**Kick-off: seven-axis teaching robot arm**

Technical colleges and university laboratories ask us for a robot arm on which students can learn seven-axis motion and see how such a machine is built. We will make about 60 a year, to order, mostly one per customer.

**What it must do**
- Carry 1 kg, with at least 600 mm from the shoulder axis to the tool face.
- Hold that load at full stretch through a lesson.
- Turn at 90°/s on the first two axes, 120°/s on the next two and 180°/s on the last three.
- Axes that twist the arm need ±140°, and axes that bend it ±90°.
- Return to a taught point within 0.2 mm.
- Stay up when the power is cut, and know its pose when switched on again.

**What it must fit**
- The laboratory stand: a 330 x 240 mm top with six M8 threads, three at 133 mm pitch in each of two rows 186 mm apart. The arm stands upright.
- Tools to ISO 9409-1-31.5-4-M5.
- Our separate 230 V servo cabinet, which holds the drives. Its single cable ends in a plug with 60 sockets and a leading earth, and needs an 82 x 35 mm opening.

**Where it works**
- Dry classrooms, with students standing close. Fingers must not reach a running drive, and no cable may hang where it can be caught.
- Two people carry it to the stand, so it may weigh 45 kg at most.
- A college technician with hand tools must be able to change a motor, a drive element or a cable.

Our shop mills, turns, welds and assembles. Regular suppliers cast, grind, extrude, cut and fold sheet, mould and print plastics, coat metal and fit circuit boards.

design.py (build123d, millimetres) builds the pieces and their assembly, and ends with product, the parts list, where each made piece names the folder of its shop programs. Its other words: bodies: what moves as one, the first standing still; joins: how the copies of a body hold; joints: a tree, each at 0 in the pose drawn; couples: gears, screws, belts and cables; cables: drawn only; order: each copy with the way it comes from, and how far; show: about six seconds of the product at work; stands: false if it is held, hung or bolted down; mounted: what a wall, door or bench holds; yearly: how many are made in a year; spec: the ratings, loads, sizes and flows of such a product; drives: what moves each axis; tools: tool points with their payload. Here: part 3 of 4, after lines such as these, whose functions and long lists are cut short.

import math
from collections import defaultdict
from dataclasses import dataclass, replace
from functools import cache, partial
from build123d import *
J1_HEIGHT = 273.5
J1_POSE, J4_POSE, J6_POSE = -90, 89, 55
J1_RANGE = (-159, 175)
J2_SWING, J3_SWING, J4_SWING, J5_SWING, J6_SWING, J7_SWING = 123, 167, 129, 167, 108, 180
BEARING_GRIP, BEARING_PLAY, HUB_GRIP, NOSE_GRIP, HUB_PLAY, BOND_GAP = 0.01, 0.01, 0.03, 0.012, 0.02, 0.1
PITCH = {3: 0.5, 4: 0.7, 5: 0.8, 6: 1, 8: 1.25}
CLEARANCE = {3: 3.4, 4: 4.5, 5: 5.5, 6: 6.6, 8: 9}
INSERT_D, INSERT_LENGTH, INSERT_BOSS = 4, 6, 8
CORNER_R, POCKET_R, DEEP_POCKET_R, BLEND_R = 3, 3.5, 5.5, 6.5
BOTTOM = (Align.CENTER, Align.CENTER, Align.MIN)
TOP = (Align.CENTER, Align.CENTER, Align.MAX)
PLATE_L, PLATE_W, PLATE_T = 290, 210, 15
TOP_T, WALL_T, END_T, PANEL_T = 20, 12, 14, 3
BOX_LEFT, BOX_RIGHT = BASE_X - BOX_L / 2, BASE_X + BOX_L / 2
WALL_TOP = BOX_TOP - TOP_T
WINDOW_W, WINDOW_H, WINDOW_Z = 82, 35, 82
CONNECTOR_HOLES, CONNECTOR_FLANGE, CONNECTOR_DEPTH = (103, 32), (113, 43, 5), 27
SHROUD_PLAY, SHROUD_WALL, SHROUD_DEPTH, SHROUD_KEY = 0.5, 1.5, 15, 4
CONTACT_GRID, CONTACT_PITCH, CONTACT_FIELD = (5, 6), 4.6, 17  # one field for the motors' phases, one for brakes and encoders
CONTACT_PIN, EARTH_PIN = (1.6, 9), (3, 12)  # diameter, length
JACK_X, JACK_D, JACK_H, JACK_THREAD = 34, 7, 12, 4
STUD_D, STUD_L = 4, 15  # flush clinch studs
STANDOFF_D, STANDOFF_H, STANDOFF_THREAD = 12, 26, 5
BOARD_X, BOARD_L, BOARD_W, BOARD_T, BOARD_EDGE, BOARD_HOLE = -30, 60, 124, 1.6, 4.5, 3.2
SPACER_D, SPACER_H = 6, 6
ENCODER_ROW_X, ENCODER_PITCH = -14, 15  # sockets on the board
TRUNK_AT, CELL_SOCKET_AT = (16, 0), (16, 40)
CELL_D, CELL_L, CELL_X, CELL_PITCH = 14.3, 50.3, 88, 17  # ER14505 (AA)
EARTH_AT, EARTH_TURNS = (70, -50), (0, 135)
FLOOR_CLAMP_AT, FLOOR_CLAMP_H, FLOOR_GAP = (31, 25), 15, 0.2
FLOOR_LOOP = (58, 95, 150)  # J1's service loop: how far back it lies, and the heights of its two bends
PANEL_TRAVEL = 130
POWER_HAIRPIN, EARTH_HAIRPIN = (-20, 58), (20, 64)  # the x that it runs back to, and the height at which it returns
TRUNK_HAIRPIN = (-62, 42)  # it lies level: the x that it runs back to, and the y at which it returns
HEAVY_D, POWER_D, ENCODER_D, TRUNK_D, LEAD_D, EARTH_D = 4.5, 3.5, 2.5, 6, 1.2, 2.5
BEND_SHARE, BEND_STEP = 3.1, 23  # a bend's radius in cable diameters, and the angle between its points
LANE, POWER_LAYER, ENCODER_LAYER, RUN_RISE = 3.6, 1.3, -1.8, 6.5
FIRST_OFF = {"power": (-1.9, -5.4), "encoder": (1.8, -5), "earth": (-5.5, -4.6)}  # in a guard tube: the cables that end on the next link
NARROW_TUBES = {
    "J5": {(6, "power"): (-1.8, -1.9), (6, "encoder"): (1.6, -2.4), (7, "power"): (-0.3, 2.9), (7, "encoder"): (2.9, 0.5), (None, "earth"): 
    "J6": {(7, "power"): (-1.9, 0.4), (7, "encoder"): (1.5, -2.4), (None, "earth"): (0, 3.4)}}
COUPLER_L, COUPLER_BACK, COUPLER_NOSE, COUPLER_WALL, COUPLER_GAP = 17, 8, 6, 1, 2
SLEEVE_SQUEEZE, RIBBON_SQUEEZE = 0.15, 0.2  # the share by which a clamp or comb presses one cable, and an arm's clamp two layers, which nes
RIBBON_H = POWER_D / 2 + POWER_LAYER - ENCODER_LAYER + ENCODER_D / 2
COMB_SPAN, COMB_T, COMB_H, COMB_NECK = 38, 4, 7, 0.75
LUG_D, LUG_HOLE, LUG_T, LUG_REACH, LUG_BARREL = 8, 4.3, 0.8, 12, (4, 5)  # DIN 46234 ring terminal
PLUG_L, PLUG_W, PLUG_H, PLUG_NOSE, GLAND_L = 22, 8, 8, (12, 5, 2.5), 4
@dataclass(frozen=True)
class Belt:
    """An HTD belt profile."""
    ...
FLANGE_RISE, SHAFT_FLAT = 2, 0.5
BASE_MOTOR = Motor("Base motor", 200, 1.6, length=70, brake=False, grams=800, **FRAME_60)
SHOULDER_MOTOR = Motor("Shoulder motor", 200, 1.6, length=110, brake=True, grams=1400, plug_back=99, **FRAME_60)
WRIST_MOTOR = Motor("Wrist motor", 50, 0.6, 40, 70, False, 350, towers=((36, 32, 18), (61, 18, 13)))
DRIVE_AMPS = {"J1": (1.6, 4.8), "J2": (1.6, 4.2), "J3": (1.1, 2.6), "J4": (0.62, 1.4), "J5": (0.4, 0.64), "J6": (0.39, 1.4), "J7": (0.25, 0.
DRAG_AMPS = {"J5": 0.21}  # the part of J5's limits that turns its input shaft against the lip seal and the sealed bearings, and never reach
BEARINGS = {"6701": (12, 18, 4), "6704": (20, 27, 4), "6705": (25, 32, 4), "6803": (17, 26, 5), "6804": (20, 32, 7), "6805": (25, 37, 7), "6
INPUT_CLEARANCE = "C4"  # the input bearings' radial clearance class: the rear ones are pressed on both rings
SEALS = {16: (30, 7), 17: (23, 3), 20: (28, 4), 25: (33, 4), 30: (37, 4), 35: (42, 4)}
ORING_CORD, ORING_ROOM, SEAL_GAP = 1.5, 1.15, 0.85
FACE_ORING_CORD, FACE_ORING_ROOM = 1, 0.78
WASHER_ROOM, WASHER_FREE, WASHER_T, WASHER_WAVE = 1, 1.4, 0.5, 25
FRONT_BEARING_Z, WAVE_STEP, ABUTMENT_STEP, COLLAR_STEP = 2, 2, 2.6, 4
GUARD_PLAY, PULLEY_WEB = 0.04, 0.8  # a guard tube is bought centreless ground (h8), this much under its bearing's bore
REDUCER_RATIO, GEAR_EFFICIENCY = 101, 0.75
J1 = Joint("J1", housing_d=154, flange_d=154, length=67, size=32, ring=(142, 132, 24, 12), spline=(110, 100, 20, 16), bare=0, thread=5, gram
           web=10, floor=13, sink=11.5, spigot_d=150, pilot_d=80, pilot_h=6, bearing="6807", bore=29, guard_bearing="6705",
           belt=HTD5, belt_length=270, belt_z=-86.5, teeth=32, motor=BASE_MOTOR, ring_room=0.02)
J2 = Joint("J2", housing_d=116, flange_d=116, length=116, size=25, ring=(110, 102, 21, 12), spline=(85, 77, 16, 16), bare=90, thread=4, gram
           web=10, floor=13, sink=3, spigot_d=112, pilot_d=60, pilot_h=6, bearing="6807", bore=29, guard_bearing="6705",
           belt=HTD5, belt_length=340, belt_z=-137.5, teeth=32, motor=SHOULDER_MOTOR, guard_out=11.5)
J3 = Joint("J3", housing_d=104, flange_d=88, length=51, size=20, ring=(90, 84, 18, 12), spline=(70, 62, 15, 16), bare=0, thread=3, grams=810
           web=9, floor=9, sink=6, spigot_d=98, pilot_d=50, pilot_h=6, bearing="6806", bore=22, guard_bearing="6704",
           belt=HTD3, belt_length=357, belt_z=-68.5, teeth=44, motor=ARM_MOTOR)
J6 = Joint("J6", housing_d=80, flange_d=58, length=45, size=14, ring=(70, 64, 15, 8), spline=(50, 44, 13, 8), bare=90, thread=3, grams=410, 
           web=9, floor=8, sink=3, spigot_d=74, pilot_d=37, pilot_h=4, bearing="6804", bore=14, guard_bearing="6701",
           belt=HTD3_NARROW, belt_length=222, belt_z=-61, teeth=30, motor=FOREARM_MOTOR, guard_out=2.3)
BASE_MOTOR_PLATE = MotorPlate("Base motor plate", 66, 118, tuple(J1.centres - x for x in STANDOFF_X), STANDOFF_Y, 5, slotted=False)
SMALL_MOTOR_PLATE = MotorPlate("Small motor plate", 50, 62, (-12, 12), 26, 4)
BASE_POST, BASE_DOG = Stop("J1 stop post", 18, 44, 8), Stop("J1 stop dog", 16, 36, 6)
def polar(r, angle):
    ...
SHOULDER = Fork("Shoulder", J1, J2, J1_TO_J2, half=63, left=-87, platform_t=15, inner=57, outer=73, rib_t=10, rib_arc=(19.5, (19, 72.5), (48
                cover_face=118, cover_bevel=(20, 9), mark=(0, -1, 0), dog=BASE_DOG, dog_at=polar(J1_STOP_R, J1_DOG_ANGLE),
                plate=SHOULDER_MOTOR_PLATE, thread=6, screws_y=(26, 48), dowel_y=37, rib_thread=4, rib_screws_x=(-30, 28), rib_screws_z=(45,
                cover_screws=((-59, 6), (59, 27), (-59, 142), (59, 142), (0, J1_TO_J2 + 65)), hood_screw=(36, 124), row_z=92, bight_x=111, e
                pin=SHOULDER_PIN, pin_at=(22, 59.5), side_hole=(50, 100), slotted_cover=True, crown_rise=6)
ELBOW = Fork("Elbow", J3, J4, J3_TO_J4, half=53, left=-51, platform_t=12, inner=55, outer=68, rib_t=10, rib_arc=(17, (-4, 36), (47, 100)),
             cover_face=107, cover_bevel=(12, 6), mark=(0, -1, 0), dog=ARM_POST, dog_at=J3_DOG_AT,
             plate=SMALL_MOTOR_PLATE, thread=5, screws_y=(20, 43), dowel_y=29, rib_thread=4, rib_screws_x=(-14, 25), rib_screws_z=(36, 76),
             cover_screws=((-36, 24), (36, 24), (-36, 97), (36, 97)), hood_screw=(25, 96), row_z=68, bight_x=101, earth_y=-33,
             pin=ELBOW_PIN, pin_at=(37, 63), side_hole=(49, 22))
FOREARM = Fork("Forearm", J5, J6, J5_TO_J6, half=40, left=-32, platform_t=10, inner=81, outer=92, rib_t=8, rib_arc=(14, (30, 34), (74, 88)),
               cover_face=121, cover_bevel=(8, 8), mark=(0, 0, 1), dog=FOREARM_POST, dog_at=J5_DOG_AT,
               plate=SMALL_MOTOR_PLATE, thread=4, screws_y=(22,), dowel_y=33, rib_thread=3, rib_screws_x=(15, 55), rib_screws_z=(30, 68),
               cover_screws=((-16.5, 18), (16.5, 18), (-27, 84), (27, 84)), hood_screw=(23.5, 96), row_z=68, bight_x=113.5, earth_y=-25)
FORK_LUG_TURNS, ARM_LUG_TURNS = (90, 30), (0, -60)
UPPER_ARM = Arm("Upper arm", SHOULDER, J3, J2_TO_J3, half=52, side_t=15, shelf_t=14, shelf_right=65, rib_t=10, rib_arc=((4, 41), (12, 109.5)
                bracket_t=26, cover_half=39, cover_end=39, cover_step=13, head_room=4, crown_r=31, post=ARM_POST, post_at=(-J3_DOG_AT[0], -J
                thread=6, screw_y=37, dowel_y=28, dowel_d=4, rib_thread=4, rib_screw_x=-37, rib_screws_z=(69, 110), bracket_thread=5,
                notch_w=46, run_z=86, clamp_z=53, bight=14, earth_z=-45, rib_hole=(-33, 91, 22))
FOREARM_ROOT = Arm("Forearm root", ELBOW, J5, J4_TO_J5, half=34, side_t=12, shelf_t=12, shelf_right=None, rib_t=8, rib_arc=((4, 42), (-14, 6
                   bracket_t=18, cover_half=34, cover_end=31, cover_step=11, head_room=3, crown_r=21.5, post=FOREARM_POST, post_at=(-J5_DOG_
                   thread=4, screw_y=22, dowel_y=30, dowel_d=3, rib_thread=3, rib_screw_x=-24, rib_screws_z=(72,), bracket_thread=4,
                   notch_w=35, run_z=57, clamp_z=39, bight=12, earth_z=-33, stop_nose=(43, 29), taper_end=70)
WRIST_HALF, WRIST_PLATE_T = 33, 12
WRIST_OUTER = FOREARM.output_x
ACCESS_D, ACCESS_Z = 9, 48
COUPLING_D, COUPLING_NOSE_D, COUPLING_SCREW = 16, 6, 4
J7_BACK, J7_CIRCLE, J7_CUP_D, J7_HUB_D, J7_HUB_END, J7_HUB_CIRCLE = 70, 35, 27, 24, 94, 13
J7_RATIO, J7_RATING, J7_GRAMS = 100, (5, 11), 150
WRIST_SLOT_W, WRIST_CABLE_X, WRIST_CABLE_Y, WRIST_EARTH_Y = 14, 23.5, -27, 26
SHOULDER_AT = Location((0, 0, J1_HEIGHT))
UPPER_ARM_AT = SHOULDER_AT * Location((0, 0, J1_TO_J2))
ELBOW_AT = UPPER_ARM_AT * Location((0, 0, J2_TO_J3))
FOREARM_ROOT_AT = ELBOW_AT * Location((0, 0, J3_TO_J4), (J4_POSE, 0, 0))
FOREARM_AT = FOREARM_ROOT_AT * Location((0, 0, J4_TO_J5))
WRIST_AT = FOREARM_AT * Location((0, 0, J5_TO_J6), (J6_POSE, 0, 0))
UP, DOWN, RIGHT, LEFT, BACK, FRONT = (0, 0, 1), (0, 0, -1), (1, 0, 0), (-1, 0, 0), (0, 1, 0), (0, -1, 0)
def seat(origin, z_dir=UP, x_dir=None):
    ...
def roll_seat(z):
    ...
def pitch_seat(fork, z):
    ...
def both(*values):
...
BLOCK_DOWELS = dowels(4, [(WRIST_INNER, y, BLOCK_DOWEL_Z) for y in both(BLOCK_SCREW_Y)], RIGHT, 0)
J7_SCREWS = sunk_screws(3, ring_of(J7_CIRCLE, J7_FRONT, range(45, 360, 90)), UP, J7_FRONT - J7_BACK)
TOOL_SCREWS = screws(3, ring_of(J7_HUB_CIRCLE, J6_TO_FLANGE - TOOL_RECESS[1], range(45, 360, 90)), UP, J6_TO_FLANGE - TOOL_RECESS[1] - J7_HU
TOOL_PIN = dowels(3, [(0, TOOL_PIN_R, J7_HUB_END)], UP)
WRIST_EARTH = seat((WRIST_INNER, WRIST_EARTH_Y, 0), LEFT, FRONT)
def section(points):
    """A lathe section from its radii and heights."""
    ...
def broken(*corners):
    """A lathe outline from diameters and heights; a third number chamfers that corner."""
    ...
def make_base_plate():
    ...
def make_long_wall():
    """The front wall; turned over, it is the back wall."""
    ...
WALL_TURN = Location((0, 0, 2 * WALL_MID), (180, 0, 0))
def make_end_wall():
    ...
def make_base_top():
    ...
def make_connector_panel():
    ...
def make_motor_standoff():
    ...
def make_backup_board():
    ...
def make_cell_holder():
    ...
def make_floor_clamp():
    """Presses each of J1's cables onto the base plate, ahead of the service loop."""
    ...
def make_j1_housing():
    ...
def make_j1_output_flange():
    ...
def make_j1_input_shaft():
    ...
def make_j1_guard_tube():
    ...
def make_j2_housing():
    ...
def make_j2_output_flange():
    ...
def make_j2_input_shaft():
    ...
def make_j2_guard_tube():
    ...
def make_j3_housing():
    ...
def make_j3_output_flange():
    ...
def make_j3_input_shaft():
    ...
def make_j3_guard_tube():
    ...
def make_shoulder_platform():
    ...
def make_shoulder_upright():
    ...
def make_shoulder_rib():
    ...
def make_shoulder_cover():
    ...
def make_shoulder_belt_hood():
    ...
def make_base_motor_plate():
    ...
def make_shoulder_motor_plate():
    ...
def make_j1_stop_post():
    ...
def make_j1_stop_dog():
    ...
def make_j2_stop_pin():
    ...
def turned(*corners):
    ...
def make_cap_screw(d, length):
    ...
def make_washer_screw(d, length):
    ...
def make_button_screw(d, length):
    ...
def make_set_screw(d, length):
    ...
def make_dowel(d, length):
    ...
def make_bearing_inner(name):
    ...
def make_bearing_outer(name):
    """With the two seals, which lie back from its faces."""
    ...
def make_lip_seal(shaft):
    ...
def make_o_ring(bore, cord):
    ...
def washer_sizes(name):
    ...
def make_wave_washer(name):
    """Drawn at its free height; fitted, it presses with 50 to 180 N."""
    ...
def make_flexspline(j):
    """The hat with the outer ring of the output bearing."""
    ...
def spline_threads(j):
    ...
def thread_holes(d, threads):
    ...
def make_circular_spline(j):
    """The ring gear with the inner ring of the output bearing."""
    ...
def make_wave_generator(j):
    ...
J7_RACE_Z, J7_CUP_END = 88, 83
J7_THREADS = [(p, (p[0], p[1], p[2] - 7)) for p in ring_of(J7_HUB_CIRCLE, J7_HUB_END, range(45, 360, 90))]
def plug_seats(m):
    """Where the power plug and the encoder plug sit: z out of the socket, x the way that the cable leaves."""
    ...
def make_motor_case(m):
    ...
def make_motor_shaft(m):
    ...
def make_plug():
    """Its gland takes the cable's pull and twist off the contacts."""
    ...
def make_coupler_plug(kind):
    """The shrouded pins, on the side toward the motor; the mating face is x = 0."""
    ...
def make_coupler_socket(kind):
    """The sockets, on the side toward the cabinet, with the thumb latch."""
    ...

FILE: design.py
@dataclass(frozen=True)
class Pulley:
    belt: Belt
    teeth: int
    bore: float
    bearing: str = None  # a joint's pulley has a hub, two flanges and a seat for the guard tube's bearing; a motor's is open at its end, so that the belt slides off

    hub = property(lambda p: bool(p.bearing))
    name = property(lambda p: f"Pulley {p.belt.pitch}M {p.teeth}T x {p.belt.width} bore {p.bore}")
    screw_z = property(lambda p: (p.belt.pulley_w + p.belt.hub) / 2 if p.hub else 0)
    screw_angles = property(lambda p: (0, 90) if p.hub else (-90, 0))
    flat_r = property(lambda p: p.bore / 2 - SHAFT_FLAT)
    rim_r = property(lambda p: p.belt.rim_d(p.teeth) / 2)
    screw_length = property(lambda p: max(n for n in (4, 5, 6) if p.flat_r + n <= p.rim_r - (0 if p.hub else p.belt.tooth_h)))
    threads = property(lambda p: [((*polar(p.rim_r + 0.1, a), p.screw_z), (*polar(p.flat_r - 0.5, a), p.screw_z)) for a in p.screw_angles])


def joint_pulley(j):
    return Pulley(j.belt, j.teeth, j.pulley_bore, j.guard_bearing)


def motor_pulley(j):
    return Pulley(j.belt, j.motor.pulley_teeth, j.motor.shaft_d)


@cache
def make_pulley(p):
    """An HTD pulley; z = 0 is the middle of the belt."""
    b = p.belt
    groove_r = b.tooth_r + 0.1
    with BuildPart() as pulley:
        with BuildSketch():
            Circle(p.rim_r)
            with PolarLocations(p.rim_r - b.tooth_h + b.tooth_r, p.teeth):
                Circle(groove_r, mode=Mode.SUBTRACT)
        extrude(amount=b.pulley_w / 2 - b.flange, both=True)
        with Locations(*[(0, 0, z) for z in both((b.pulley_w - b.flange) / 2)[: 1 + p.hub]]):
            Cylinder(p.rim_r + FLANGE_RISE, b.flange)
        if p.hub:
            with Locations((0, 0, b.pulley_w / 2)):
                Cylinder(p.rim_r, b.hub, align=BOTTOM)
            (_, outside, width), end, top = BEARINGS[p.bearing], -b.pulley_w / 2, b.pulley_w / 2 + b.hub
            seat_d, web_d, web = outside - BEARING_GRIP, min(outside - 1.6, p.bore - 1), end + width + PULLEY_WEB
            revolve(section(broken((0, end), (seat_d, end), (seat_d, end + width), (web_d, end + width), (web_d, web), (p.bore, web), (p.bore, top), (0, top))), Axis.Z, mode=Mode.SUBTRACT)
        else:
            Cylinder((p.bore + HUB_PLAY) / 2, b.pulley_w, mode=Mode.SUBTRACT)
        thread_holes(b.set_screw, p.threads)
    return pulley.part


@cache
def make_belt(j):
    """The joint's pulley lies at the origin, the motor's toward +x. Teeth on the free spans only."""
    b, large, small = j.belt, joint_pulley(j).rim_r, motor_pulley(j).rim_r
    lean = math.degrees(math.asin((large - small) / j.centres))
    span = j.centres * math.cos(math.radians(lean))
    with BuildPart() as belt:
        with BuildSketch():
            for rise, mode in ((b.back, Mode.ADD), (0, Mode.SUBTRACT)):
                with BuildLine():
                    (x0, y0), (x1, y1) = polar(large + rise, 90 - lean), polar(small + rise, 90 - lean)
                    x1 += j.centres
                    ThreePointArc((x0, y0), (-large - rise, 0), (x0, -y0))
                    Line((x0, -y0), (x1, -y1))
                    ThreePointArc((x1, -y1), (j.centres + small + rise, 0), (x1, y1))
                    Line((x1, y1), (x0, y0))
                make_face(mode=mode)
            count = int(span / b.pitch) - 7
            for side in (-1, 1):
                with Locations(Location((0, 0), -side * lean) * Location((span / 2, side * (large - b.tooth_h + b.tooth_r)))):
                    with GridLocations(b.pitch, 0, count, 1):
                        Circle(b.tooth_r)
        extrude(amount=b.width / 2, both=True)
    return belt.part


@cache
def make_connector():
    """Pins in a keyed shroud that fills the window; z = 0 lies on the panel's inside. The cabinet's plug has the sockets, and two captive screws that draw it onto the jack posts."""
    shroud, floor = (WINDOW_W - SHROUD_PLAY, WINDOW_H - SHROUD_PLAY), Plane.XY.offset(PANEL_T - SHROUD_DEPTH)
    with BuildPart() as inlet:
        with BuildSketch():
            RectangleRounded(*CONNECTOR_FLANGE[:2], CORNER_R)
            with Locations(*CONNECTOR_POINTS):
                Circle(CLEARANCE[STUD_D] / 2, mode=Mode.SUBTRACT)
        extrude(amount=-CONNECTOR_FLANGE[2])
        with BuildSketch(Plane.XY.offset(PANEL_T)):
            RectangleRounded(*shroud, SHROUD_WALL)
        extrude(amount=-PANEL_T - CONNECTOR_DEPTH)
        with BuildSketch(floor) as mouth:
            Rectangle(*[size - 2 * SHROUD_WALL for size in shroud])
            chamfer(mouth.vertices().group_by(Axis.Y)[0], SHROUD_KEY)
        extrude(amount=SHROUD_DEPTH, mode=Mode.SUBTRACT)
        with BuildSketch(floor):
            with Locations(*[(x, 0) for x in both(CONTACT_FIELD)]):
                with GridLocations(CONTACT_PITCH, CONTACT_PITCH, *CONTACT_GRID):
                    Circle(CONTACT_PIN[0] / 2)
        extrude(amount=CONTACT_PIN[1])
        with Locations(floor):
            Cylinder(EARTH_PIN[0] / 2, EARTH_PIN[1], align=BOTTOM)
        with Locations(*[foot for _, foot in JACK_THREADS]):
            Cylinder(JACK_D / 2, JACK_H, align=BOTTOM)
        thread_holes(JACK_THREAD, JACK_THREADS)
    return inlet.part


@cache
def make_stud():
    return turned((0, 0), (STUD_D, 0), (STUD_D, STUD_L, 0.12 * STUD_D), (0, STUD_L))


@cache
def make_lock_nut():
    with BuildPart() as nut:
        with BuildSketch():
            RegularPolygon(7 / 2, 6, major_radius=False)
        extrude(amount=3.2)
        Cylinder(6.2 / 2, 5, align=BOTTOM)
        Cylinder(STUD_D / 2, 5, align=BOTTOM, mode=Mode.SUBTRACT)
    return nut.part


@cache
def make_spacer():
    return turned((BOARD_HOLE, 0), (SPACER_D, 0), (SPACER_D, SPACER_H), (BOARD_HOLE, SPACER_H))


@cache
def make_cell():
    return turned((0, 0), (CELL_D, 0, 0.4), (CELL_D, CELL_L - 1.2, 0.4), (5.1, CELL_L - 1.2), (5.1, CELL_L), (0, CELL_L))


@cache
def make_earth_lug():
    with BuildPart() as lug:
        with BuildSketch():
            Circle(LUG_D / 2)
            Rectangle(LUG_REACH, LUG_BARREL[0] - 1, align=(Align.MIN, Align.CENTER))
            Circle(LUG_HOLE / 2, mode=Mode.SUBTRACT)
        extrude(amount=LUG_T)
        with Locations(seat((LUG_REACH, 0, LUG_BARREL[0] / 2 + 0.1), RIGHT)):
            Cylinder(LUG_BARREL[0] / 2, LUG_BARREL[1], align=TOP)
    return lug.part


# ================================================================ placing, joining and order of assembly
places, bodies, pieces = defaultdict(list), defaultdict(list), {}
joins, joints, couples, drives, order = [], [], [], [], []
ANODISED = {"material": "aluminium 6061-T6", "finish": "#a9adbb satin anodised aluminium"}
SHAFT_STEEL = {"material": "alloy steel 42CrMo4", "finish": "blackened steel"}
STAINLESS = {"material": "stainless steel 303", "finish": "stainless steel"}
WHITE_COVER = {"material": "PA12", "finish": "#e4e7f4 paint"}
NYLON = {"material": "PA12", "finish": "grey plastic"}


def xyz(vector):
    return [round(v, 6) + 0.0 for v in Vector(vector)]


def point(place, at=(0, 0, 0)):
    return xyz((place * Location(at)).position)


def way(place, direction=UP):
    return xyz((place * Location(direction)).position - place.position)


def put(name, body, *spots, **entry):
    """Places copies of a piece on a body and gives their names."""
    pieces[name] = entry if "bought" in entry else {"folder": name.lower().replace(" ", "_"), **entry}
    names = [f"{name}-{len(places[name]) + k + 1}" for k in range(len(spots))]
    places[name] += spots
    bodies[body] += names
    return names


def step(names, place=Location(), direction=UP, travel=60):
    return {"put": names, "from": way(place, direction), "travel": travel}


def first(names):
    return {"put": names}


def group(name, steps):
    order.append({"group": name, "steps": steps})
    return [f"@{name}"]


def fasten(pattern, body, place=Location(), travel=None):
    spots = pattern.at(place).spots
    entry = {"bought": f"{pattern.kind} M{pattern.d}x{pattern.length}"}
    if pattern.washer_t:
        thread = {"male": True, "d": pattern.d, "pitch": PITCH[pattern.d], "from": [0, 0, 0], "to": [0, 0, pattern.washer_t - pattern.length]}
        entry = {"bought": f"socket cap screw M{pattern.d} x {pattern.length} with captive plain washer, ISO 10644", "material": "alloy steel 42CrMo4", "threads": [thread]}
    names = put(pattern.name, body, *spots, finish="blackened steel", **entry)
    return step(names, spots[0], UP, travel or pattern.length + 2)


def press_dowels(pins, body, place, *hosts):
    spots = pins.at(place).spots
    names = put(pins.name, body, *[spot * Location((0, 0, -pins.pressed)) for spot in spots], bought=f"ISO2338 {pins.d}x{pins.length}")
    joins.extend([name, hosts[k % len(hosts)], "press"] for k, name in enumerate(names))
    return step(names, spots[0], UP, pins.length)


def press_inserts(pattern, body, place, cover):
    spots = [spot * Location((0, 0, -pattern.grip)) for spot in pattern.at(place).spots]
    names = put("Insert", body, *spots, bought=f"INSERT M3x{INSERT_LENGTH}")
    joins.extend([name, cover, "press"] for name in names)
    return step(names, spots[0], UP, INSERT_LENGTH + 2)


def female(d, threads):
    return [{"male": False, "d": d, "pitch": PITCH[d], "from": xyz(start), "to": xyz(end)} for start, end in threads]


def fit_stop(stop, body, place, at, direction):
    sleeve = put(stop.name, body, place * seat(at, direction), **STAINLESS)
    return [step(sleeve, place, direction, 15), fasten(stop_screw(stop, at, direction), body, place)]


def fit_set_screw(d, length, body, tip, travel=12):
    return step(put(f"Set screw M{d}x{length}", body, tip * Location((0, 0, length)), bought=f"ISO4026 M{d}x{length}"), tip, UP, travel)

def fit_pulley(p, body, place, side):
    form = f"two flanges, finish-bored to {p.bore} and for a {p.bearing} bearing" if p.hub else f"one flange, bore {p.bore}"
    names = put(p.name, body, place, bought=f"HTD {p.belt.pitch}M timing pulley, {p.teeth} teeth, for a {p.belt.width} mm belt, {form}", material="aluminium 6061-T6", finish="aluminium",
                grams=round(0.0027 * math.pi * (p.rim_r**2 - p.bore**2 / 4) * (p.belt.pulley_w + p.hub * p.belt.hub)), threads=female(p.belt.set_screw, p.threads))
    tips = [place * Rotation(0, 0, angle) * seat((p.flat_r, 0, p.screw_z), RIGHT) for angle in p.screw_angles]
    return names[0], [step(names, place, side, 30), *[fit_set_screw(p.belt.set_screw, p.screw_length, body, tip) for tip in tips]]


def fit_bearing(size, place, inner_body, outer_body, clearance=""):
    entry = dict(bought=f"ball bearing {size}-2RS {clearance}".strip(), material="bearing steel 100Cr6", finish="steel")
    return put(f"Bearing {size} inner ring", inner_body, place, **entry) + put(f"Bearing {size} outer ring", outer_body, place, **entry)


def fit_earth(body, place, turns):
    """Ring terminals under a screw of their own, on a face that is left bare."""
    lugs = put("Earth lug", body, *lug_seats(place, turns), bought="crimp ring terminal M4, 1.5 mm2", material="copper", finish="tin", grams=1)
    return [*[step([lug], place, UP, 8) for lug in lugs], fasten(earth_screw(place, len(turns)), body)]


def fit_seal(shaft, body, place, host):
    seal = put(f"Lip seal {shaft}", body, place, bought="radial shaft seal {}x{}x{} NBR".format(shaft, *SEALS[shaft]), material="rubber NBR", finish="black rubber")
    joins.append([*seal, host, "press"])
    return seal


def hinge(name, on, moves, place, direction=UP, swing=None):
    joints.append({"name": name, "type": "hinge", "on": on, "moves": moves, "at": point(place), "axis": way(place, direction), **({"range": list(swing)} if swing else {})})


def cartridge(j, fixed, moving, here, there, swing, axis):
    """Builds a joint on the bench; here and there are its place on the fixed and on the moving link."""
    fast = f"{j.name} input"
    unit = dict(bought=f"hat-type strain wave reducer, size {j.size}, 100:1, with crossed-roller output bearing", material="alloy steel 42CrMo4", finish="steel")
    up = lambda z, place=here: place * Location((0, 0, z))
    case = put(f"{j.name} housing", fixed, here, **ANODISED)
    flange = put(f"{j.name} output flange", moving, there, **ANODISED)
    shaft = put(f"{j.name} input shaft", fast, here, **SHAFT_STEEL)
    guard = put(f"{j.name} guard tube", moving, up(j.guard_end, there), material="phenolic laminate", finish="dark brown plastic")
    seal = fit_seal(j.shaft_d, fixed, up(j.housing_end), *case)
    oring = put(f"{j.name} O ring", fixed, up(j.ring_seat - ORING_ROOM / 2), bought=f"ORING {j.oring_bore}x{ORING_CORD}", material="rubber NBR")
    face_oring = put(f"{j.name} face O ring", moving, up(FACE_ORING_ROOM / 2 - j.web), bought=f"ORING {j.face_oring_bore}x{FACE_ORING_CORD}", material="rubber NBR")
    washer = put(f"Wave washer {j.bearing}", moving, up(-FRONT_BEARING_Z), bought="bearing wave washer {} x {:g} x {}".format(*washer_sizes(j.bearing), WASHER_T),
                 material="spring steel", finish="blackened steel", flexible=True)
    hat = put(f"{j.name} flexspline", fixed, here, grams=round(0.47 * j.grams), **unit)
    spline = put(f"{j.name} circular spline", moving, there, grams=round(0.47 * j.grams), threads=female(j.thread, spline_threads(j)), **unit)
    wave = put(f"{j.name} wave generator", fast, here, **unit)
    rear = fit_bearing(j.bearing, up(j.rear_seat), fast, fixed, INPUT_CLEARANCE)
    front = fit_bearing(j.bearing, up(j.front_seat), fast, moving, INPUT_CLEARANCE)
    steady = fit_bearing(j.guard_bearing, up(j.pulley_end), moving, fast)
    pulley, pulley_steps = fit_pulley(joint_pulley(j), fast, up(j.belt_z), DOWN)
    # The rear bearing locates the shaft; the front one slides in the flange against its wave washer. The pulley's bearing centres the guard tube while its bond cures.
    joins.extend([[rear[1], *case, "press"], *[[part, *shaft, "press"] for part in (rear[0], front[0], *wave)], [steady[1], pulley, "press"], [*guard, *flange, "glue"], [steady[0], *guard, "glue"]])
    hinge(j.name, fixed, moving, here, axis, swing)
    hinge(fast, fixed, fast, up(j.rear_seat + j.bearing_w / 2), axis)
    couples.append({"follows": fast, "drive": j.name, "ratio": REDUCER_RATIO, "between": wave + spline, "unit": True})
    far = j.guard_length + 20
    lid = group(f"{j.name} flange with guard", [first(flange), step(guard, here, DOWN, 30), press_dowels(link_dowel(j), moving, there, *flange)])
    steps = [first(case), step(rear, here, UP, j.length), step(shaft, here, UP, far), step(seal, here, DOWN, 40), step(oring, here, UP, 50), step(hat + spline + wave, here, UP, 60),
             fasten(ring_screws(j), fixed, here), step(front, here, UP, 20), step(washer, here, UP, 10), step(face_oring, here, UP, 15),
             step(lid, here, UP, far), fasten(flange_screws(j), moving, there), *pulley_steps, step(steady, here, DOWN, 25)]
    return group(f"{j.name} cartridge", steps), pulley


def fit_motor(m, name, body, place):
    """Gives the motor's two parts, and the steps that plug it in."""
    rotor = f"{name} motor"
    unit = dict(bought=f"AC servo motor {m.watts} W 200 V, 3000 rpm rated and 5000 at most, {m.frame} mm frame, 17 bit absolute encoder" + (", 24 V brake" if m.brake else ""))
    case = put(m.name, body, place, finish="#18181a paint", material="aluminium A380", grams=round(m.grams - m.rotor_grams), **unit)
    shaft = put(f"{m.name} shaft", rotor, place, finish="steel", material="steel C45", **unit)
    plugs = [put(f"{kind} plug", body, place * spot, bought=f"keyed and latching servo {kind.lower()} plug, 6 poles, right-angled, with cable gland", material="PBT-GF30 V0", finish="black plastic", grams=5)[0]
             for kind, spot in zip(("Power", "Encoder"), plug_seats(m))]
    joins.extend([plug, *case, "press"] for plug in plugs)
    lift, draw = (Vector(way(place * plug_seats(m)[0], direction)) for direction in (UP, RIGHT if m.plug_back < m.length / 2 else LEFT))
    return case + shaft, [{"put": [plug], "path": [xyz(lift * 3), xyz(draw * 90)]} for plug in plugs]


def rate(name, motor, m, ratio, rating, speed):
    rated, peak = (math.floor(10 * m.torque * (amps - DRAG_AMPS.get(name, 0)) / m.amps * ratio * GEAR_EFFICIENCY) / 10 for amps in DRIVE_AMPS[name])
    assert rated <= rating[0] and peak <= rating[1], f"{name}'s current limits overload its reducer"
    drives.append({"joint": name, "by": motor, "rated": rated, "peak": peak, "speed": speed, "brake": m.brake})


def belt_drive(j, body, place, plate, here, large, speed):
    """A motor on its plate with its pulley; gives that group, the belt's step and the plugs' steps."""
    m, rotor = j.motor, f"{j.name} motor"
    motor, plugging = fit_motor(m, j.name, body, place)
    belt_centre = (here * Location((0, 0, j.belt_z))).position
    reach = (place.inverse() * Location(belt_centre)).position
    pulley_at = place * Location((0, 0, reach.Z))
    small, pulley_steps = fit_pulley(motor_pulley(j), rotor, pulley_at, UP)
    belt_at = Plane(belt_centre, x_dir=pulley_at.position - belt_centre, z_dir=way(place)).location
    belt = put(f"{j.name} belt", body, belt_at, bought=f"HTD timing belt {j.belt_length}-{j.belt.pitch}M-{j.belt.width}", material="rubber CR", finish="black rubber")
    hinge(rotor, body, rotor, place)
    couples.append({"follows": rotor, "drive": f"{j.name} input", "between": [small, large], "belt": belt[0]})
    rate(j.name, motor, m, REDUCER_RATIO * j.belt_ratio, j.rating, speed)
    steps = [first(put(plate.name, body, place, **ANODISED)), step(motor, place, DOWN, m.shaft_l + 5), fasten(motor_screws(m), body, place), *pulley_steps]
    # The belt is hooked over the joint's pulley and slid onto the open end of the motor's; a spring scale then pulls the plate while its screws are tightened. Here it is laid in place
    return group(f"{j.name} motor on its plate", steps), {"put": belt, "in_place": "wound"}, plugging


def base():
    body, here = "base", roll_seat(J1_HEIGHT)
    plate = put("Base plate", body, Location(), material="mild steel S235", finish="#a9adbb satin nickel")
    joint, large = cartridge(J1, body, "shoulder", here, here, [limit - J1_POSE for limit in J1_RANGE], UP)
    motor, belting, plugging = belt_drive(J1, body, BASE_MOTOR_AT, BASE_MOTOR_PLATE, here, large, 90)
    standoffs = put("Motor standoff", body, *[Location((*p, WALL_TOP - STANDOFF_H)) for p in STANDOFF_POINTS], **ANODISED)
    # J1's motor shaft ends close under the top, so its belt is hooked over the joint's pulley first, and the motor's pulley rises into it
    top = group("base top", [
        first(put("Base top", body, Location(), **ANODISED)), step(joint), fasten(mount_screws(J1, TOP_T), body, here), step(standoffs, direction=DOWN, travel=20), fasten(STANDOFF_SCREWS, body),
        belting, step(motor, direction=DOWN), fasten(BASE_MOTOR_SCREWS, body), *plugging, *fit_stop(BASE_POST, body, Location(), J1_POST_AT, UP)])
    front, back = put("Long wall", body, Location(), WALL_TURN, **ANODISED)
    end = put("End wall", body, Location(), **ANODISED)
    walls = group("walls", [
        first(end), step([front], direction=FRONT), fasten(FRONT_CORNER_SCREWS, body), step([back], direction=BACK), fasten(BACK_CORNER_SCREWS, body),
        press_dowels(FLOOR_DOWELS, body, Location(), front, front, back), press_dowels(TOP_DOWELS, body, Location(), front, front, back)])
    socket_at = seat((BOX_RIGHT, 0, WINDOW_Z), RIGHT)
    sheet = put("Connector panel", body, Location(), **{**ANODISED, "material": "aluminium 5052-H32"})
    socket = put("Connector", body, socket_at, bought="rectangular panel inlet, 60 shrouded crimp pins for 250 V 8 A and a leading earth pin, with two M4 jack posts, for rear mounting",
                 material="aluminium A380", finish="#141416 paint", grams=150, threads=female(JACK_THREAD, JACK_THREADS))
    studs = put("Stud", body, *[socket_at * seat((*p, PANEL_T), DOWN) for p in CONNECTOR_POINTS], bought=f"STUD M{STUD_D}x{STUD_L}", finish="#a9adbb satin zinc")
    nuts = put("Lock nut", body, *[socket_at * seat((*p, -CONNECTOR_FLANGE[2]), DOWN) for p in CONNECTOR_POINTS], bought=f"ISO10511 M{STUD_D}")
    joins.extend([stud, *sheet, "press"] for stud in studs)
    panel = group("panel", [first(sheet), step(studs, direction=RIGHT, travel=20), step(socket, direction=LEFT, travel=25), step(nuts, direction=LEFT, travel=15)])
    spacers = put("Spacer", body, *[BOARD_AT * Location((*p, -SPACER_H)) for p in BOARD_POINTS], bought="round spacer 3.2 x 6 x 6", material="brass CW617N", finish="nickel")
    cells = put("Cell", body, *[seat((CELL_X + CELL_L / 2, y, PLATE_T + CELL_D / 2), LEFT) for y in both(CELL_PITCH / 2)],
                bought="primary lithium cell ER14505 3.6 V 2.4 Ah with leads and plug", finish="#2a6fc4 plastic", grams=19)
    floor = group("base plate with board", [
        first(plate), step(spacers, travel=10), step(put("Backup board", body, BOARD_AT, material="FR4", finish="green plastic"), travel=20), fasten(BOARD_SCREWS, body),
        step(cells, travel=20), step(put("Cell holder", body, Location((CELL_X, 0, PLATE_T)), **NYLON), travel=30), fasten(HOLDER_SCREWS, body),
        step(put("Floor clamp", body, FLOOR_CLAMP, **NYLON), travel=20), fasten(FLOOR_CLAMP_SCREWS, body, FLOOR_CLAMP), *fit_earth(body, BASE_EARTH, EARTH_TURNS), step(walls), fasten(FLOOR_SCREWS, body)])
    return [first(floor), step(top, travel=130), fasten(TOP_SCREWS, body), step(panel, direction=RIGHT, travel=PANEL_TRAVEL), fasten(PANEL_TOP_SCREWS, body), fasten(PANEL_SIDE_SCREWS, body)]


def fit_hood(f, body, place):
    """The harness parts on the hood, under the cover: each power cable and each encoder cable has a coupler of its own."""
    hood = put(f"{f.name} belt hood", body, place, **NYLON)
    steps = [step(hood, place, RIGHT, 40), fasten(hood_screws(f), body, place, 35)]
    for axis, kind in hood_row(f):
        if axis:
            rating = "600 V 5 A" if kind == "power" else "50 V 1 A"
            entry = dict(bought=f"keyed and latching wire-to-wire {kind} connector, 6 crimp contacts that a pin tool releases, {rating}", material="PBT-GF30 V0", finish="black plastic")
            plug, socket = (put(f"{kind.title()} coupler {half}", body, place * coupler_seat(f, (axis, kind)), **entry)[0] for half in ("plug", "socket"))
            joins.extend([[socket, plug, "press"], [plug, *hood, "snap"]])
            steps.append(step([plug, socket], place, RIGHT, 15))
    return steps


def fork_link(f, place, next_body, next_place, swing, speed):
    body, j, m = f.name.lower(), f.pitch, f.pitch.motor
    here, motor_at = place * pitch_seat(f, f.height), place * fork_motor_seat(f)
    joint, large = cartridge(j, body, next_body, here, next_place * pitch_seat(f, 0), swing, DOWN)
    motor, belting, plugging = belt_drive(j, body, motor_at, f.plate, here, large, speed)
    post = put(f"{f.name} upright", body, place, **ANODISED)
    ribs = put(f"{f.name} rib", body, place, place * Location((0, 2 * f.rib_y, 0)), **ANODISED)
    steps = [first(post), press_dowels(upright_dowels(f), body, place, *post), step(put(f"{f.name} platform", body, place, **ANODISED), place, DOWN, 20), fasten(upright_screws(f), body, place),
             step(ribs, place, LEFT, 20), fasten(rib_foot_screws(f), body, place), fasten(rib_back_screws(f), body, place), *fit_stop(f.dog, body, place, (*f.dog_at, 0), DOWN)]
    for side in (FRONT, BACK) if f.pin else ():
        steps += fit_stop(f.pin, body, place, pin_point(f, side), side)
    if f is FOREARM:
        posts = put("J6 stop post", body, *[place * Location((*p, f.platform_t)) for p in J6_POST_POINTS], **STAINLESS)
        steps += [step(posts, place, UP, 20), fasten(J6_POST_SCREWS, body, place)]
    bracket = group(f"{body} bracket", [*steps, *fit_earth(body, place * fork_earth(f), FORK_LUG_TURNS)])
    cover = put(f"{f.name} cover", body, place, **WHITE_COVER)
    if not f.slotted_cover:
        cover = group(f"{body} cover", [first(cover), press_inserts(fork_cover_screws(f), body, place, *cover)])
    return [step(bracket, place, UP, 40), fasten(link_screws(f.roll, f.platform_t), body, place * roll_seat(0)),
            step(joint, place, LEFT, 45), fasten(mount_screws(j, MOUNT_PLATE_T[j]), body, here), step(motor, place, RIGHT, m.length + 15), fasten(fork_motor_screws(f), body, motor_at),
            belting, *plugging, *fit_hood(f, body, place), step(cover, place, RIGHT, 50), fasten(fork_cover_screws(f), body, place, 130)]


def arm_link(a, place, next_body, swing, speed):
    body, j, m = a.name.lower(), a.roll, a.roll.motor
    here, motor_at, clamp_at = place * roll_seat(a.reach), place * arm_motor_seat(a), place * arm_clamp_seat(a)
    joint, large = cartridge(j, body, next_body, here, here, swing, UP)
    motor, belting, plugging = belt_drive(j, body, motor_at, SMALL_MOTOR_PLATE, here, large, speed)
    top = group(f"{body} shelf", [first(put(f"{a.name} shelf", body, place, **ANODISED)), step(joint, place, UP, 40), fasten(mount_screws(j, a.shelf_t), body, here)])
    side = put(f"{a.name} side plate", body, place, **ANODISED)
    ribs = put(f"{a.name} rib", body, place, place * Location((0, 2 * a.rib_y, 0)), **ANODISED)
    bracket = group(f"{body} bracket", [
        first(side), press_dowels(shelf_dowels(a), body, place, *side), step(put(f"{a.name} motor bracket", body, place, **ANODISED), place, LEFT, 20), fasten(bracket_screws(a), body, place),
        step(top, place, UP, 30), fasten(shelf_screws(a), body, place), step(ribs, place, DOWN, 15), fasten(rib_side_screws(a), body, place), fasten(rib_top_screws(a), body, place),
        *fit_stop(a.post, body, place, (*a.post_at, a.shelf_top), UP)])
    cover = put(f"{a.name} cover", body, place, **WHITE_COVER)
    return [step(bracket, place, LEFT, 15), fasten(link_screws(a.pitch, a.side_t), body, place * pitch_seat(a.fork, 0)),
            step(put(f"{a.name} cable clamp", body, clamp_at, **NYLON), clamp_at, UP, 15), fasten(ARM_CLAMP_SCREWS, body, clamp_at), *fit_earth(body, place * arm_earth(a), ARM_LUG_TURNS),
            step(motor, place, UP, m.length + 10), fasten(plate_screws(SMALL_MOTOR_PLATE, m), body, motor_at), belting, *plugging, step(cover, place, UP, 40), fasten(arm_cover_screws(a), body, place, 40),
            step(put(f"{a.name} belt guard", body, place, **NYLON), place, RIGHT, 130), fasten(nip_guard_screws(a), body, place)]


def wrist():
    body, fast, place = "wrist", "J7 motor", WRIST_AT
    unit = dict(bought="cup-type strain wave reducer, size 11, 100:1, with output bearing", material="alloy steel 42CrMo4", finish="steel")
    block = put("Wrist block", body, place, **ANODISED)
    motor, plugging = fit_motor(WRIST_MOTOR, "J7", body, place * WRIST_MOTOR_AT)
    coupling = put("J7 coupling", fast, place, **SHAFT_STEEL)
    spline = put("J7 circular spline", body, place, grams=round(0.6 * J7_GRAMS), **unit)
    cup = put("J7 flexspline", "flange", place, grams=round(0.3 * J7_GRAMS), threads=female(3, J7_THREADS), **unit)
    wave = put("J7 wave generator", fast, place, **unit)
    seal = fit_seal(COUPLING_D, body, place * Location((0, 0, J7_BACK - SEALS[COUPLING_D][1])), *block)
    joins.append([*wave, *coupling, "press"])
    hinge("J7", body, "flange", place * Location((0, 0, J7_RACE_Z)), UP, (-J7_SWING, J7_SWING))
    hinge(fast, body, fast, place * WRIST_MOTOR_AT)
    couples.append({"follows": fast, "drive": "J7", "ratio": -J7_RATIO, "between": wave + cup, "unit": True})
    rate("J7", motor, WRIST_MOTOR, J7_RATIO, J7_RATING, 180)
    # The wave generator comes loose. It lies with its hub on the anvil while the coupling is pressed in, so no bearing takes the force; the gear goes over it last.
    rotor = group("J7 wave generator on its coupling", [first(wave), step(coupling, place, DOWN, 20)])
    gear = group("J7 gear with dowel", [first(spline + cup), press_dowels(TOOL_PIN, "flange", place, *cup)])
    head = group("wrist block", [
        first(block), press_dowels(BLOCK_DOWELS, body, place, *block), step(seal, place, UP, 30),
        step(motor, place, DOWN, 30), fasten(motor_screws(WRIST_MOTOR), body, place * WRIST_MOTOR_AT), step(rotor, place, UP, 55),
        fit_set_screw(COUPLING_SCREW, 4, fast, place * seat((0, WRIST_MOTOR.shaft_d / 2 - SHAFT_FLAT, ACCESS_Z), BACK), WRIST_HALF),
        step(gear, place, UP, 25), fasten(J7_SCREWS, body, place), step(put("Tool flange", "flange", place, **STAINLESS), place, UP, 15), fasten(TOOL_SCREWS, "flange", place)])
    return [step(put("Wrist plate", body, place, **ANODISED), place, LEFT, 15), fasten(link_screws(J6, WRIST_PLATE_T), body, place * pitch_seat(FOREARM, 0)),
            *fit_earth(body, place * WRIST_EARTH, (0,)), step(head, place, LEFT, 30), fasten(BLOCK_SCREWS, body, place), *plugging]


final_steps = [
    *base(),
    *fork_link(SHOULDER, SHOULDER_AT, "upper arm", UPPER_ARM_AT, (-J2_SWING, J2_SWING), 90),
    *arm_link(UPPER_ARM, UPPER_ARM_AT, "elbow", (-J3_SWING, J3_SWING), 120),
    *fork_link(ELBOW, ELBOW_AT, "forearm root", FOREARM_ROOT_AT, (-J4_SWING - J4_POSE, J4_SWING - J4_POSE), 120),
    *arm_link(FOREARM_ROOT, FOREARM_ROOT_AT, "forearm", (-J5_SWING, J5_SWING), 180),
    *fork_link(FOREARM, FOREARM_AT, "wrist", WRIST_AT, (-J6_SWING - J6_POSE, J6_SWING - J6_POSE), 180),
    *wrist(),
]
order += final_steps


# ================================================================ cables
CABLE_FINISH = {"power": "black rubber", "encoder": "dark grey rubber", "earth": "dark grey rubber"}  # of their sleeves


def run(body, place, corners, d):
    """A cable's points and directions along straight lines with rounded corners."""
    corners, radius = [Vector(c) for c in corners], BEND_SHARE * d
    ways = [(b - a).normalized() for a, b in zip(corners, corners[1:])]
    marks = [(corners[0], ways[0])]
    for corner, before, after in zip(corners[1:], ways, ways[1:]):
        angle = before.get_angle(after)
        if angle > 0.1:
            start, inward = corner - before * radius * math.tan(math.radians(angle / 2)), (after - before * before.dot(after)).normalized()
            steps = math.ceil(angle / BEND_STEP)
            for cos, sin in (polar(1, angle * k / steps) for k in range(steps + 1)):
                marks.append((start + (before * sin + inward * (1 - cos)) * radius, before * cos + inward * sin))
    marks.append((corners[-1], ways[-1]))
    marks = [mark for k, mark in enumerate(marks) if not k or (mark[0] - marks[k - 1][0]).length > 0.05]
    return [[body, point(place, at), way(place, direction)] for at, direction in marks]


def in_tube(j, cable):
    """A cable's place in joint j's guard tube: across the bundle, and toward the side that it bends to."""
    axis, kind = cable
    if j.name in NARROW_TUBES:
        return NARROW_TUBES[j.name][cable]
    if axis in (None, j.number + 1):
        return FIRST_OFF[kind]
    return (axis - (j.number + 9) / 2) * LANE, POWER_LAYER if kind == "power" else ENCODER_LAYER


def beside_bundle(j):
    """Where the bonding wire lies beside the cables that go on through joint j."""
    return -(7 - j.number) * LANE / 2 - EARTH_D


def plug_mouth(m, place, kind):
    return (place * plug_seats(m)[kind == "encoder"] * Location((PLUG_L / 2, 0, PLUG_H / 2))).position


def from_lug(lug, lead):
    """A wire's end in its ring terminal, and the point that far ahead of it."""
    return [(lug * Location((LUG_REACH + x, 0, LUG_BARREL[0] / 2 + 0.1))).position for x in (0, lead)]


def through_fork(f, cable):
    """The corners of one run to the link's motor, or of one to its coupler or earth screw and one on from there."""
    (axis, kind), (y0, e0), low = cable, in_tube(f.roll, cable), f.roll.pilot_h
    if axis == f.pitch.number:
        mouth = plug_mouth(f.pitch.motor, fork_motor_seat(f), kind)
        lean = [(e0, y0, low + 2), (e0, mouth.Y, mouth.Z)] if mouth.X < 0 else [(e0, y0, mouth.Z), (mouth.X - 8, mouth.Y, mouth.Z)]
        return [[(e0, y0, low - 6), *lean, mouth]]
    (y, e), row, x = in_tube(f.pitch, cable), hood_row(f)[cable], f.deck + over_deck(kind)
    below, above = f.row_z - COMB_SPAN / 2 - 11, f.row_z + COMB_SPAN / 2 + 8
    out, top = f.bight_x + max(e, -4.4), f.height + e
    bight = [(x, row, above), (out, y, top - 17), (out, y, top), (f.deck_under - 8, y, top)]
    if cable == BOND:
        arriving, leaving = lug_seats(fork_earth(f), FORK_LUG_TURNS)
        (end, ahead), (start, onward), side = from_lug(arriving, 1.5), from_lug(leaving, 4), beside_bundle(f.pitch)
        return [[(e0, y0, low - 6), (e0, y0, end.Z), ahead, end], [start, onward, (f.inner - 15, side, start.Z), (f.bight_x, side, start.Z), (x, row, below), *bight]]
    layer, middle = min(e0, POWER_LAYER), coupler_seat(f, cable).position.Z
    return [[(e0, y0, low - 6), (e0, y0, f.run_z - layer), (f.bight_x + layer, y0, f.run_z - layer), (x, row, below), (x, row, middle - COUPLER_BACK)], [(x, row, middle + COUPLER_L), *bight]]


def through_arm(a, cable):
    (axis, kind), (y0, e0) = cable, in_tube(a.pitch, cable)
    start = (a.inner + 8, y0, e0)
    if axis == a.roll.number:
        mouth = plug_mouth(a.roll.motor, arm_motor_seat(a), kind)
        return [[start, (mouth.X, y0, e0), mouth - Vector(0, 0, 4), mouth]]
    y, e = in_tube(a.roll, cable)
    side, layer = (beside_bundle(a.pitch) + LANE / 2, 0) if cable == BOND else (y0, e0)
    x = a.climb_x + layer + RIBBON_H * RIBBON_SQUEEZE * (kind == "encoder")
    climb = [(x, side, a.clamp_z - 6), (x, side, a.run_z - layer), (e, y, a.run_z - e), (e, y, a.reach + a.roll.guard_end + 4)]
    if cable == BOND:
        arriving, leaving = lug_seats(arm_earth(a), ARM_LUG_TURNS)
        end, ahead = from_lug(leaving, 6)
        return [[start, (a.outer - 5, y0, e0), *from_lug(arriving, 2)[::-1]], [end, ahead, (end.X, ahead.Y, 0), (end.X, side, 14), *climb]]
    return [[start, (a.outer - a.bight + 2 * e0, y0, e0), *climb]]


def through_wrist(cable):
    y, z = in_tube(J6, cable)
    corners = [(WRIST_OUTER + 3, y, z), (WRIST_CABLE_X, y, z)]
    if cable == BOND:
        return [[*corners, *from_lug(WRIST_EARTH, 2)[::-1]]]
    mouth = plug_mouth(WRIST_MOTOR, WRIST_MOTOR_AT, cable[1])
    return [[*corners, (WRIST_CABLE_X, WRIST_CABLE_Y, z), (mouth.X, WRIST_CABLE_Y, mouth.Z), mouth]]


def board_socket(x, y):
    return Vector(point(BOARD_AT, (x, y, BOARD_T)))


def contact(y, z):
    return Vector(BOX_RIGHT - CONNECTOR_DEPTH, y, WINDOW_Z + z)


def through_base(cable):
    """To J1's motor, or under the floor clamp and round the service loop into J1, where the bundle lies untwisted at the joint's zero."""
    axis, kind = cable
    if kind == "encoder":
        start = board_socket(ENCODER_ROW_X, (4 - axis) * ENCODER_PITCH)
    elif kind == "power":
        start, (turn, under) = contact(-(axis + 1) * CONTACT_PITCH, CONTACT_PITCH), POWER_HAIRPIN
        hairpin = [(turn, start.Y, start.Z), (turn, start.Y, under)]
    if axis == 1:
        mouth = plug_mouth(BASE_MOTOR, BASE_MOTOR_AT, kind)
        lead, z = ([(start.X, start.Y, WINDOW_Z)], WINDOW_Z + 20) if kind == "encoder" else (hairpin, under)
        return [[start, *lead, (mouth.X, mouth.Y, z), mouth]]
    (y, e), (back, low, high) = in_tube(J1, cable), FLOOR_LOOP
    x, z = FLOOR_CLAMP_AT[0] + FLOOR_ROW[cable], PLATE_T + cable_d(*cable) / 2
    if cable == BOND:
        end, ahead = from_lug(lug_seats(BASE_EARTH, EARTH_TURNS)[1], 3)
        lead = [end, ahead, (x, end.Y + end.X - x, z)]
    elif kind == "power":
        lead = [start, *hairpin, (x, start.Y, under), (x, start.Y, z)]
    else:
        lead = [start, (start.X, start.Y, 50), (x, start.Y - 18, 50), (x, start.Y - 18, z)]
    return [[*lead, (x, back, z), (x, back, low + 2 * e), (-y, e, high + 2 * e), (-y, e, J1_HEIGHT + J1.guard_end + 4)]]


def harness(cable):
    """A motor's cable from the base to its plug, or the chain of bonding wires; it is cut at each coupler and earth screw."""
    axis, kind = cable
    links = [("base", Location(), through_base), *[(link.name.lower(), place, partial(through, link)) for through, link, place in (
        (through_fork, SHOULDER, SHOULDER_AT), (through_arm, UPPER_ARM, UPPER_ARM_AT), (through_fork, ELBOW, ELBOW_AT), (through_arm, FOREARM_ROOT, FOREARM_ROOT_AT), (through_fork, FOREARM, FOREARM_AT))],
        ("wrist", WRIST_AT, through_wrist)]
    lengths, d = [[]], cable_d(*cable)
    for body, place, through in links[:axis]:
        arriving, *leaving = (run(body, place, corners, d) for corners in through(cable))
        lengths[-1] += arriving
        lengths += leaving
    return [{"d": d, "finish": CABLE_FINISH[kind], "through": marks} for marks in lengths]

def base_cables():
    trunk, pin, inlet = board_socket(*TRUNK_AT), contact(0, 0), contact(CONTACT_FIELD, -CONTACT_PITCH)
    end, ahead = from_lug(BASE_EARTH, 14)
    (trunk_turn, beside), (earth_turn, under) = TRUNK_HAIRPIN, EARTH_HAIRPIN
    ways = [(TRUNK_D, CABLE_FINISH["encoder"], [trunk, (trunk.X, trunk.Y, inlet.Z), (trunk_turn, trunk.Y, inlet.Z), (trunk_turn, beside, inlet.Z), (70, inlet.Y, inlet.Z), inlet]),
            (EARTH_D, "#7fb335 rubber", [end, ahead, (ahead.X, ahead.Y, under), (ahead.X, pin.Y, under), (earth_turn, pin.Y, under), (earth_turn, pin.Y, pin.Z), pin])]
    for side in (-1, 1):
        for pole, colour in ((-1, "red rubber"), (1, "black rubber")):
            socket = board_socket(CELL_SOCKET_AT[0], side * CELL_SOCKET_AT[1] + pole)
            end = Vector(CELL_X - CELL_L / 2, side * CELL_PITCH / 2 + pole, PLATE_T + CELL_D / 2)
            ways.append((LEAD_D, colour, [end, (55, end.Y, end.Z), (55, end.Y, 38), (2, end.Y, 38), (socket.X, socket.Y, 38), socket]))
    return [{"d": d, "finish": colour, "through": run("base", Location(), corners, d)} for d, colour, corners in ways]


if __name__ == "__main__":
    assembly = Compound(children=[
        *[place * make_base_plate() for place in places["Base plate"]],  # Base plate
        *[place * make_j1_housing() for place in places["J1 housing"]],  # J1 housing
        *[place * make_j1_output_flange() for place in places["J1 output flange"]],  # J1 output flange
        *[place * make_j1_input_shaft() for place in places["J1 input shaft"]],  # J1 input shaft
        *[place * make_j1_guard_tube() for place in places["J1 guard tube"]],  # J1 guard tube
        *[place * make_lip_seal(35) for place in places["Lip seal 35"]],  # Lip seal 35
        *[place * make_o_ring(J1.oring_bore, ORING_CORD) for place in places["J1 O ring"]],  # J1 O ring
        *[place * make_o_ring(J1.face_oring_bore, FACE_ORING_CORD) for place in places["J1 face O ring"]],  # J1 face O ring
        *[place * make_wave_washer("6807") for place in places["Wave washer 6807"]],  # Wave washer 6807
        *[place * make_flexspline(J1) for place in places["J1 flexspline"]],  # J1 flexspline
        *[place * make_circular_spline(J1) for place in places["J1 circular spline"]],  # J1 circular spline
        *[place * make_wave_generator(J1) for place in places["J1 wave generator"]],  # J1 wave generator
        *[place * make_bearing_inner("6807") for place in places["Bearing 6807 inner ring"]],  # Bearing 6807 inner ring
        *[place * make_bearing_outer("6807") for place in places["Bearing 6807 outer ring"]],  # Bearing 6807 outer ring
        *[place * make_bearing_inner("6705") for place in places["Bearing 6705 inner ring"]],  # Bearing 6705 inner ring
        *[place * make_bearing_outer("6705") for place in places["Bearing 6705 outer ring"]],  # Bearing 6705 outer ring
        *[place * make_pulley(joint_pulley(J1)) for place in places["Pulley 5M 32T x 9 bore 34"]],  # Pulley 5M 32T x 9 bore 34
        *[place * make_set_screw(4, 6) for place in places["Set screw M4x6"]],  # Set screw M4x6
        *[place * make_dowel(4, 10) for place in places["Dowel 4x10"]],  # Dowel 4x10
        *[place * make_cap_screw(5, 35) for place in places["Cap screw M5x35"]],  # Cap screw M5x35
        *[place * make_cap_screw(5, 12) for place in places["Cap screw M5x12"]],  # Cap screw M5x12
        *[place * make_motor_case(BASE_MOTOR) for place in places["Base motor"]],  # Base motor
        *[place * make_motor_shaft(BASE_MOTOR) for place in places["Base motor shaft"]],  # Base motor shaft
        *[place * make_plug() for place in places["Power plug"]],  # Power plug
        *[place * make_plug() for place in places["Encoder plug"]],  # Encoder plug
        *[place * make_pulley(motor_pulley(J1)) for place in places["Pulley 5M 20T x 9 bore 14"]],  # Pulley 5M 20T x 9 bore 14
        *[place * make_belt(J1) for place in places["J1 belt"]],  # J1 belt
        *[place * make_base_motor_plate() for place in places["Base motor plate"]],  # Base motor plate
        *[place * make_motor_standoff() for place in places["Motor standoff"]],  # Motor standoff
        *[place * make_base_top() for place in places["Base top"]],  # Base top
        *[place * make_cap_screw(5, 16) for place in places["Cap screw M5x16"]],  # Cap screw M5x16
        *[place * make_washer_screw(5, 25) for place in places["Washer screw M5x25"]],  # Washer screw M5x25
        *[place * make_cap_screw(5, 14) for place in places["Cap screw M5x14"]],  # Cap screw M5x14
        *[place * make_j1_stop_post() for place in places["J1 stop post"]],  # J1 stop post
        *[place * make_cap_screw(8, 50) for place in places["Cap screw M8x50"]],  # Cap screw M8x50
        *[place * make_long_wall() for place in places["Long wall"]],  # Long wall
        *[place * make_end_wall() for place in places["End wall"]],  # End wall
        *[place * make_dowel(5, 12) for place in places["Dowel 5x12"]],  # Dowel 5x12
        *[place * make_connector_panel() for place in places["Connector panel"]],  # Connector panel
        *[place * make_connector() for place in places["Connector"]],  # Connector
        *[place * make_stud() for place in places["Stud"]],  # Stud
        *[place * make_lock_nut() for place in places["Lock nut"]],  # Lock nut
        *[place * make_spacer() for place in places["Spacer"]],  # Spacer
        *[place * make_cell() for place in places["Cell"]],  # Cell
        *[place * make_backup_board() for place in places["Backup board"]],  # Backup board
        *[place * make_cap_screw(3, 12) for place in places["Cap screw M3x12"]],  # Cap screw M3x12
        *[place * make_cell_holder() for place in places["Cell holder"]],  # Cell holder
        *[place * make_cap_screw(3, 10) for place in places["Cap screw M3x10"]],  # Cap screw M3x10
        *[place * make_floor_clamp() for place in places["Floor clamp"]],  # Floor clamp
        *[place * make_earth_lug() for place in places["Earth lug"]],  # Earth lug
        *[place * make_cap_screw(4, 8) for place in places["Cap screw M4x8"]],  # Cap screw M4x8
        *[place * make_cap_screw(5, 20) for place in places["Cap screw M5x20"]],  # Cap screw M5x20
        *[place * make_cap_screw(5, 25) for place in places["Cap screw M5x25"]],  # Cap screw M5x25
        *[place * make_button_screw(4, 10) for place in places["Button screw M4x10"]],  # Button screw M4x10
        *[place * make_j2_housing() for place in places["J2 housing"]],  # J2 housing
        *[place * make_j2_output_flange() for place in places["J2 output flange"]],  # J2 output flange
        *[place * make_j2_input_shaft() for place in places["J2 input shaft"]],  # J2 input shaft
        *[place * make_j2_guard_tube() for place in places["J2 guard tube"]],  # J2 guard tube
        *[place * make_o_ring(J2.oring_bore, ORING_CORD) for place in places["J2 O ring"]],  # J2 O ring
        *[place * make_o_ring(J2.face_oring_bore, FACE_ORING_CORD) for place in places["J2 face O ring"]],  # J2 face O ring
        *[place * make_flexspline(J2) for place in places["J2 flexspline"]],  # J2 flexspline
        *[place * make_circular_spline(J2) for place in places["J2 circular spline"]],  # J2 circular spline
        *[place * make_wave_generator(J2) for place in places["J2 wave generator"]],  # J2 wave generator
        *[place * make_cap_screw(4, 30) for place in places["Cap screw M4x30"]],  # Cap screw M4x30
        *[place * make_cap_screw(4, 12) for place in places["Cap screw M4x12"]],  # Cap screw M4x12
        *[place * make_motor_case(SHOULDER_MOTOR) for place in places["Shoulder motor"]],  # Shoulder motor
        *[place * make_motor_shaft(SHOULDER_MOTOR) for place in places["Shoulder motor shaft"]],  # Shoulder motor shaft
        *[place * make_belt(J2) for place in places["J2 belt"]],  # J2 belt
        *[place * make_shoulder_motor_plate() for place in places["Shoulder motor plate"]],  # Shoulder motor plate
        *[place * make_shoulder_upright() for place in places["Shoulder upright"]],  # Shoulder upright
        *[place * make_shoulder_rib() for place in places["Shoulder rib"]],  # Shoulder rib
        *[place * make_shoulder_platform() for place in places["Shoulder platform"]],  # Shoulder platform
        *[place * make_cap_screw(6, 20) for place in places["Cap screw M6x20"]],  # Cap screw M6x20
        *[place * make_cap_screw(4, 20) for place in places["Cap screw M4x20"]],  # Cap screw M4x20
        *[place * make_j1_stop_dog() for place in places["J1 stop dog"]],  # J1 stop dog
        *[place * make_cap_screw(6, 40) for place in places["Cap screw M6x40"]],  # Cap screw M6x40
        *[place * make_j2_stop_pin() for place in places["J2 stop pin"]],  # J2 stop pin
        *[place * make_shoulder_cover() for place in places["Shoulder cover"]],  # Shoulder cover
        *[place * make_cap_screw(5, 30) for place in places["Cap screw M5x30"]],  # Cap screw M5x30
        *[place * make_cap_screw(4, 16) for place in places["Cap screw M4x16"]],  # Cap screw M4x16
        *[place * make_washer_screw(5, 16) for place in places["Washer screw M5x16"]],  # Washer screw M5x16
        *[place * make_shoulder_belt_hood() for place in places["Shoulder belt hood"]],  # Shoulder belt hood
        *[place * make_cap_screw(3, 8) for place in places["Cap screw M3x8"]],  # Cap screw M3x8
        *[place * make_coupler_plug("encoder") for place in places["Encoder coupler plug"]],  # Encoder coupler plug
        *[place * make_coupler_socket("encoder") for place in places["Encoder coupler socket"]],  # Encoder coupler socket
        *[place * make_coupler_plug("power") for place in places["Power coupler plug"]],  # Power coupler plug
        *[place * make_coupler_socket("power") for place in places["Power coupler socket"]],  # Power coupler socket
        *[place * make_j3_housing() for place in places["J3 housing"]],  # J3 housing
        *[place * make_j3_output_flange() for place in places["J3 output flange"]],  # J3 output flange
        *[place * make_j3_input_shaft() for place in places["J3 input shaft"]],  # J3 input shaft
        *[place * make_j3_guard_tube() for place in places["J3 guard tube"]],  # J3 guard tube
        *[place * make_lip_seal(30) for place in places["Lip seal 30"]],  # Lip seal 30
        *[place * make_o_ring(J3.oring_bore, ORING_CORD) for place in places["J3 O ring"]],  # J3 O ring
        *[place * make_o_ring(J3.face_oring_bore, FACE_ORING_CORD) for place in places["J3 face O ring"]],  # J3 face O ring
        *[place * make_wave_washer("6806") for place in places["Wave washer 6806"]],  # Wave washer 6806
        *[place * make_flexspline(J3) for place in places["J3 flexspline"]],  # J3 flexspline
        *[place * make_circular_spline(J3) for place in places["J3 circular spline"]],  # J3 circular spline
        *[place * make_wave_generator(J3) for place in places["J3 wave generator"]],  # J3 wave generator
        *[place * make_bearing_inner("6806") for place in places["Bearing 6806 inner ring"]],  # Bearing 6806 inner ring
        *[place * make_bearing_outer("6806") for place in places["Bearing 6806 outer ring"]],  # Bearing 6806 outer ring
        *[place * make_bearing_inner("6704") for place in places["Bearing 6704 inner ring"]],  # Bearing 6704 inner ring
        *[place * make_bearing_outer("6704") for place in places["Bearing 6704 outer ring"]],  # Bearing 6704 outer ring
        *[place * make_pulley(joint_pulley(J3)) for place in places["Pulley 3M 44T x 9 bore 29"]],  # Pulley 3M 44T x 9 bore 29
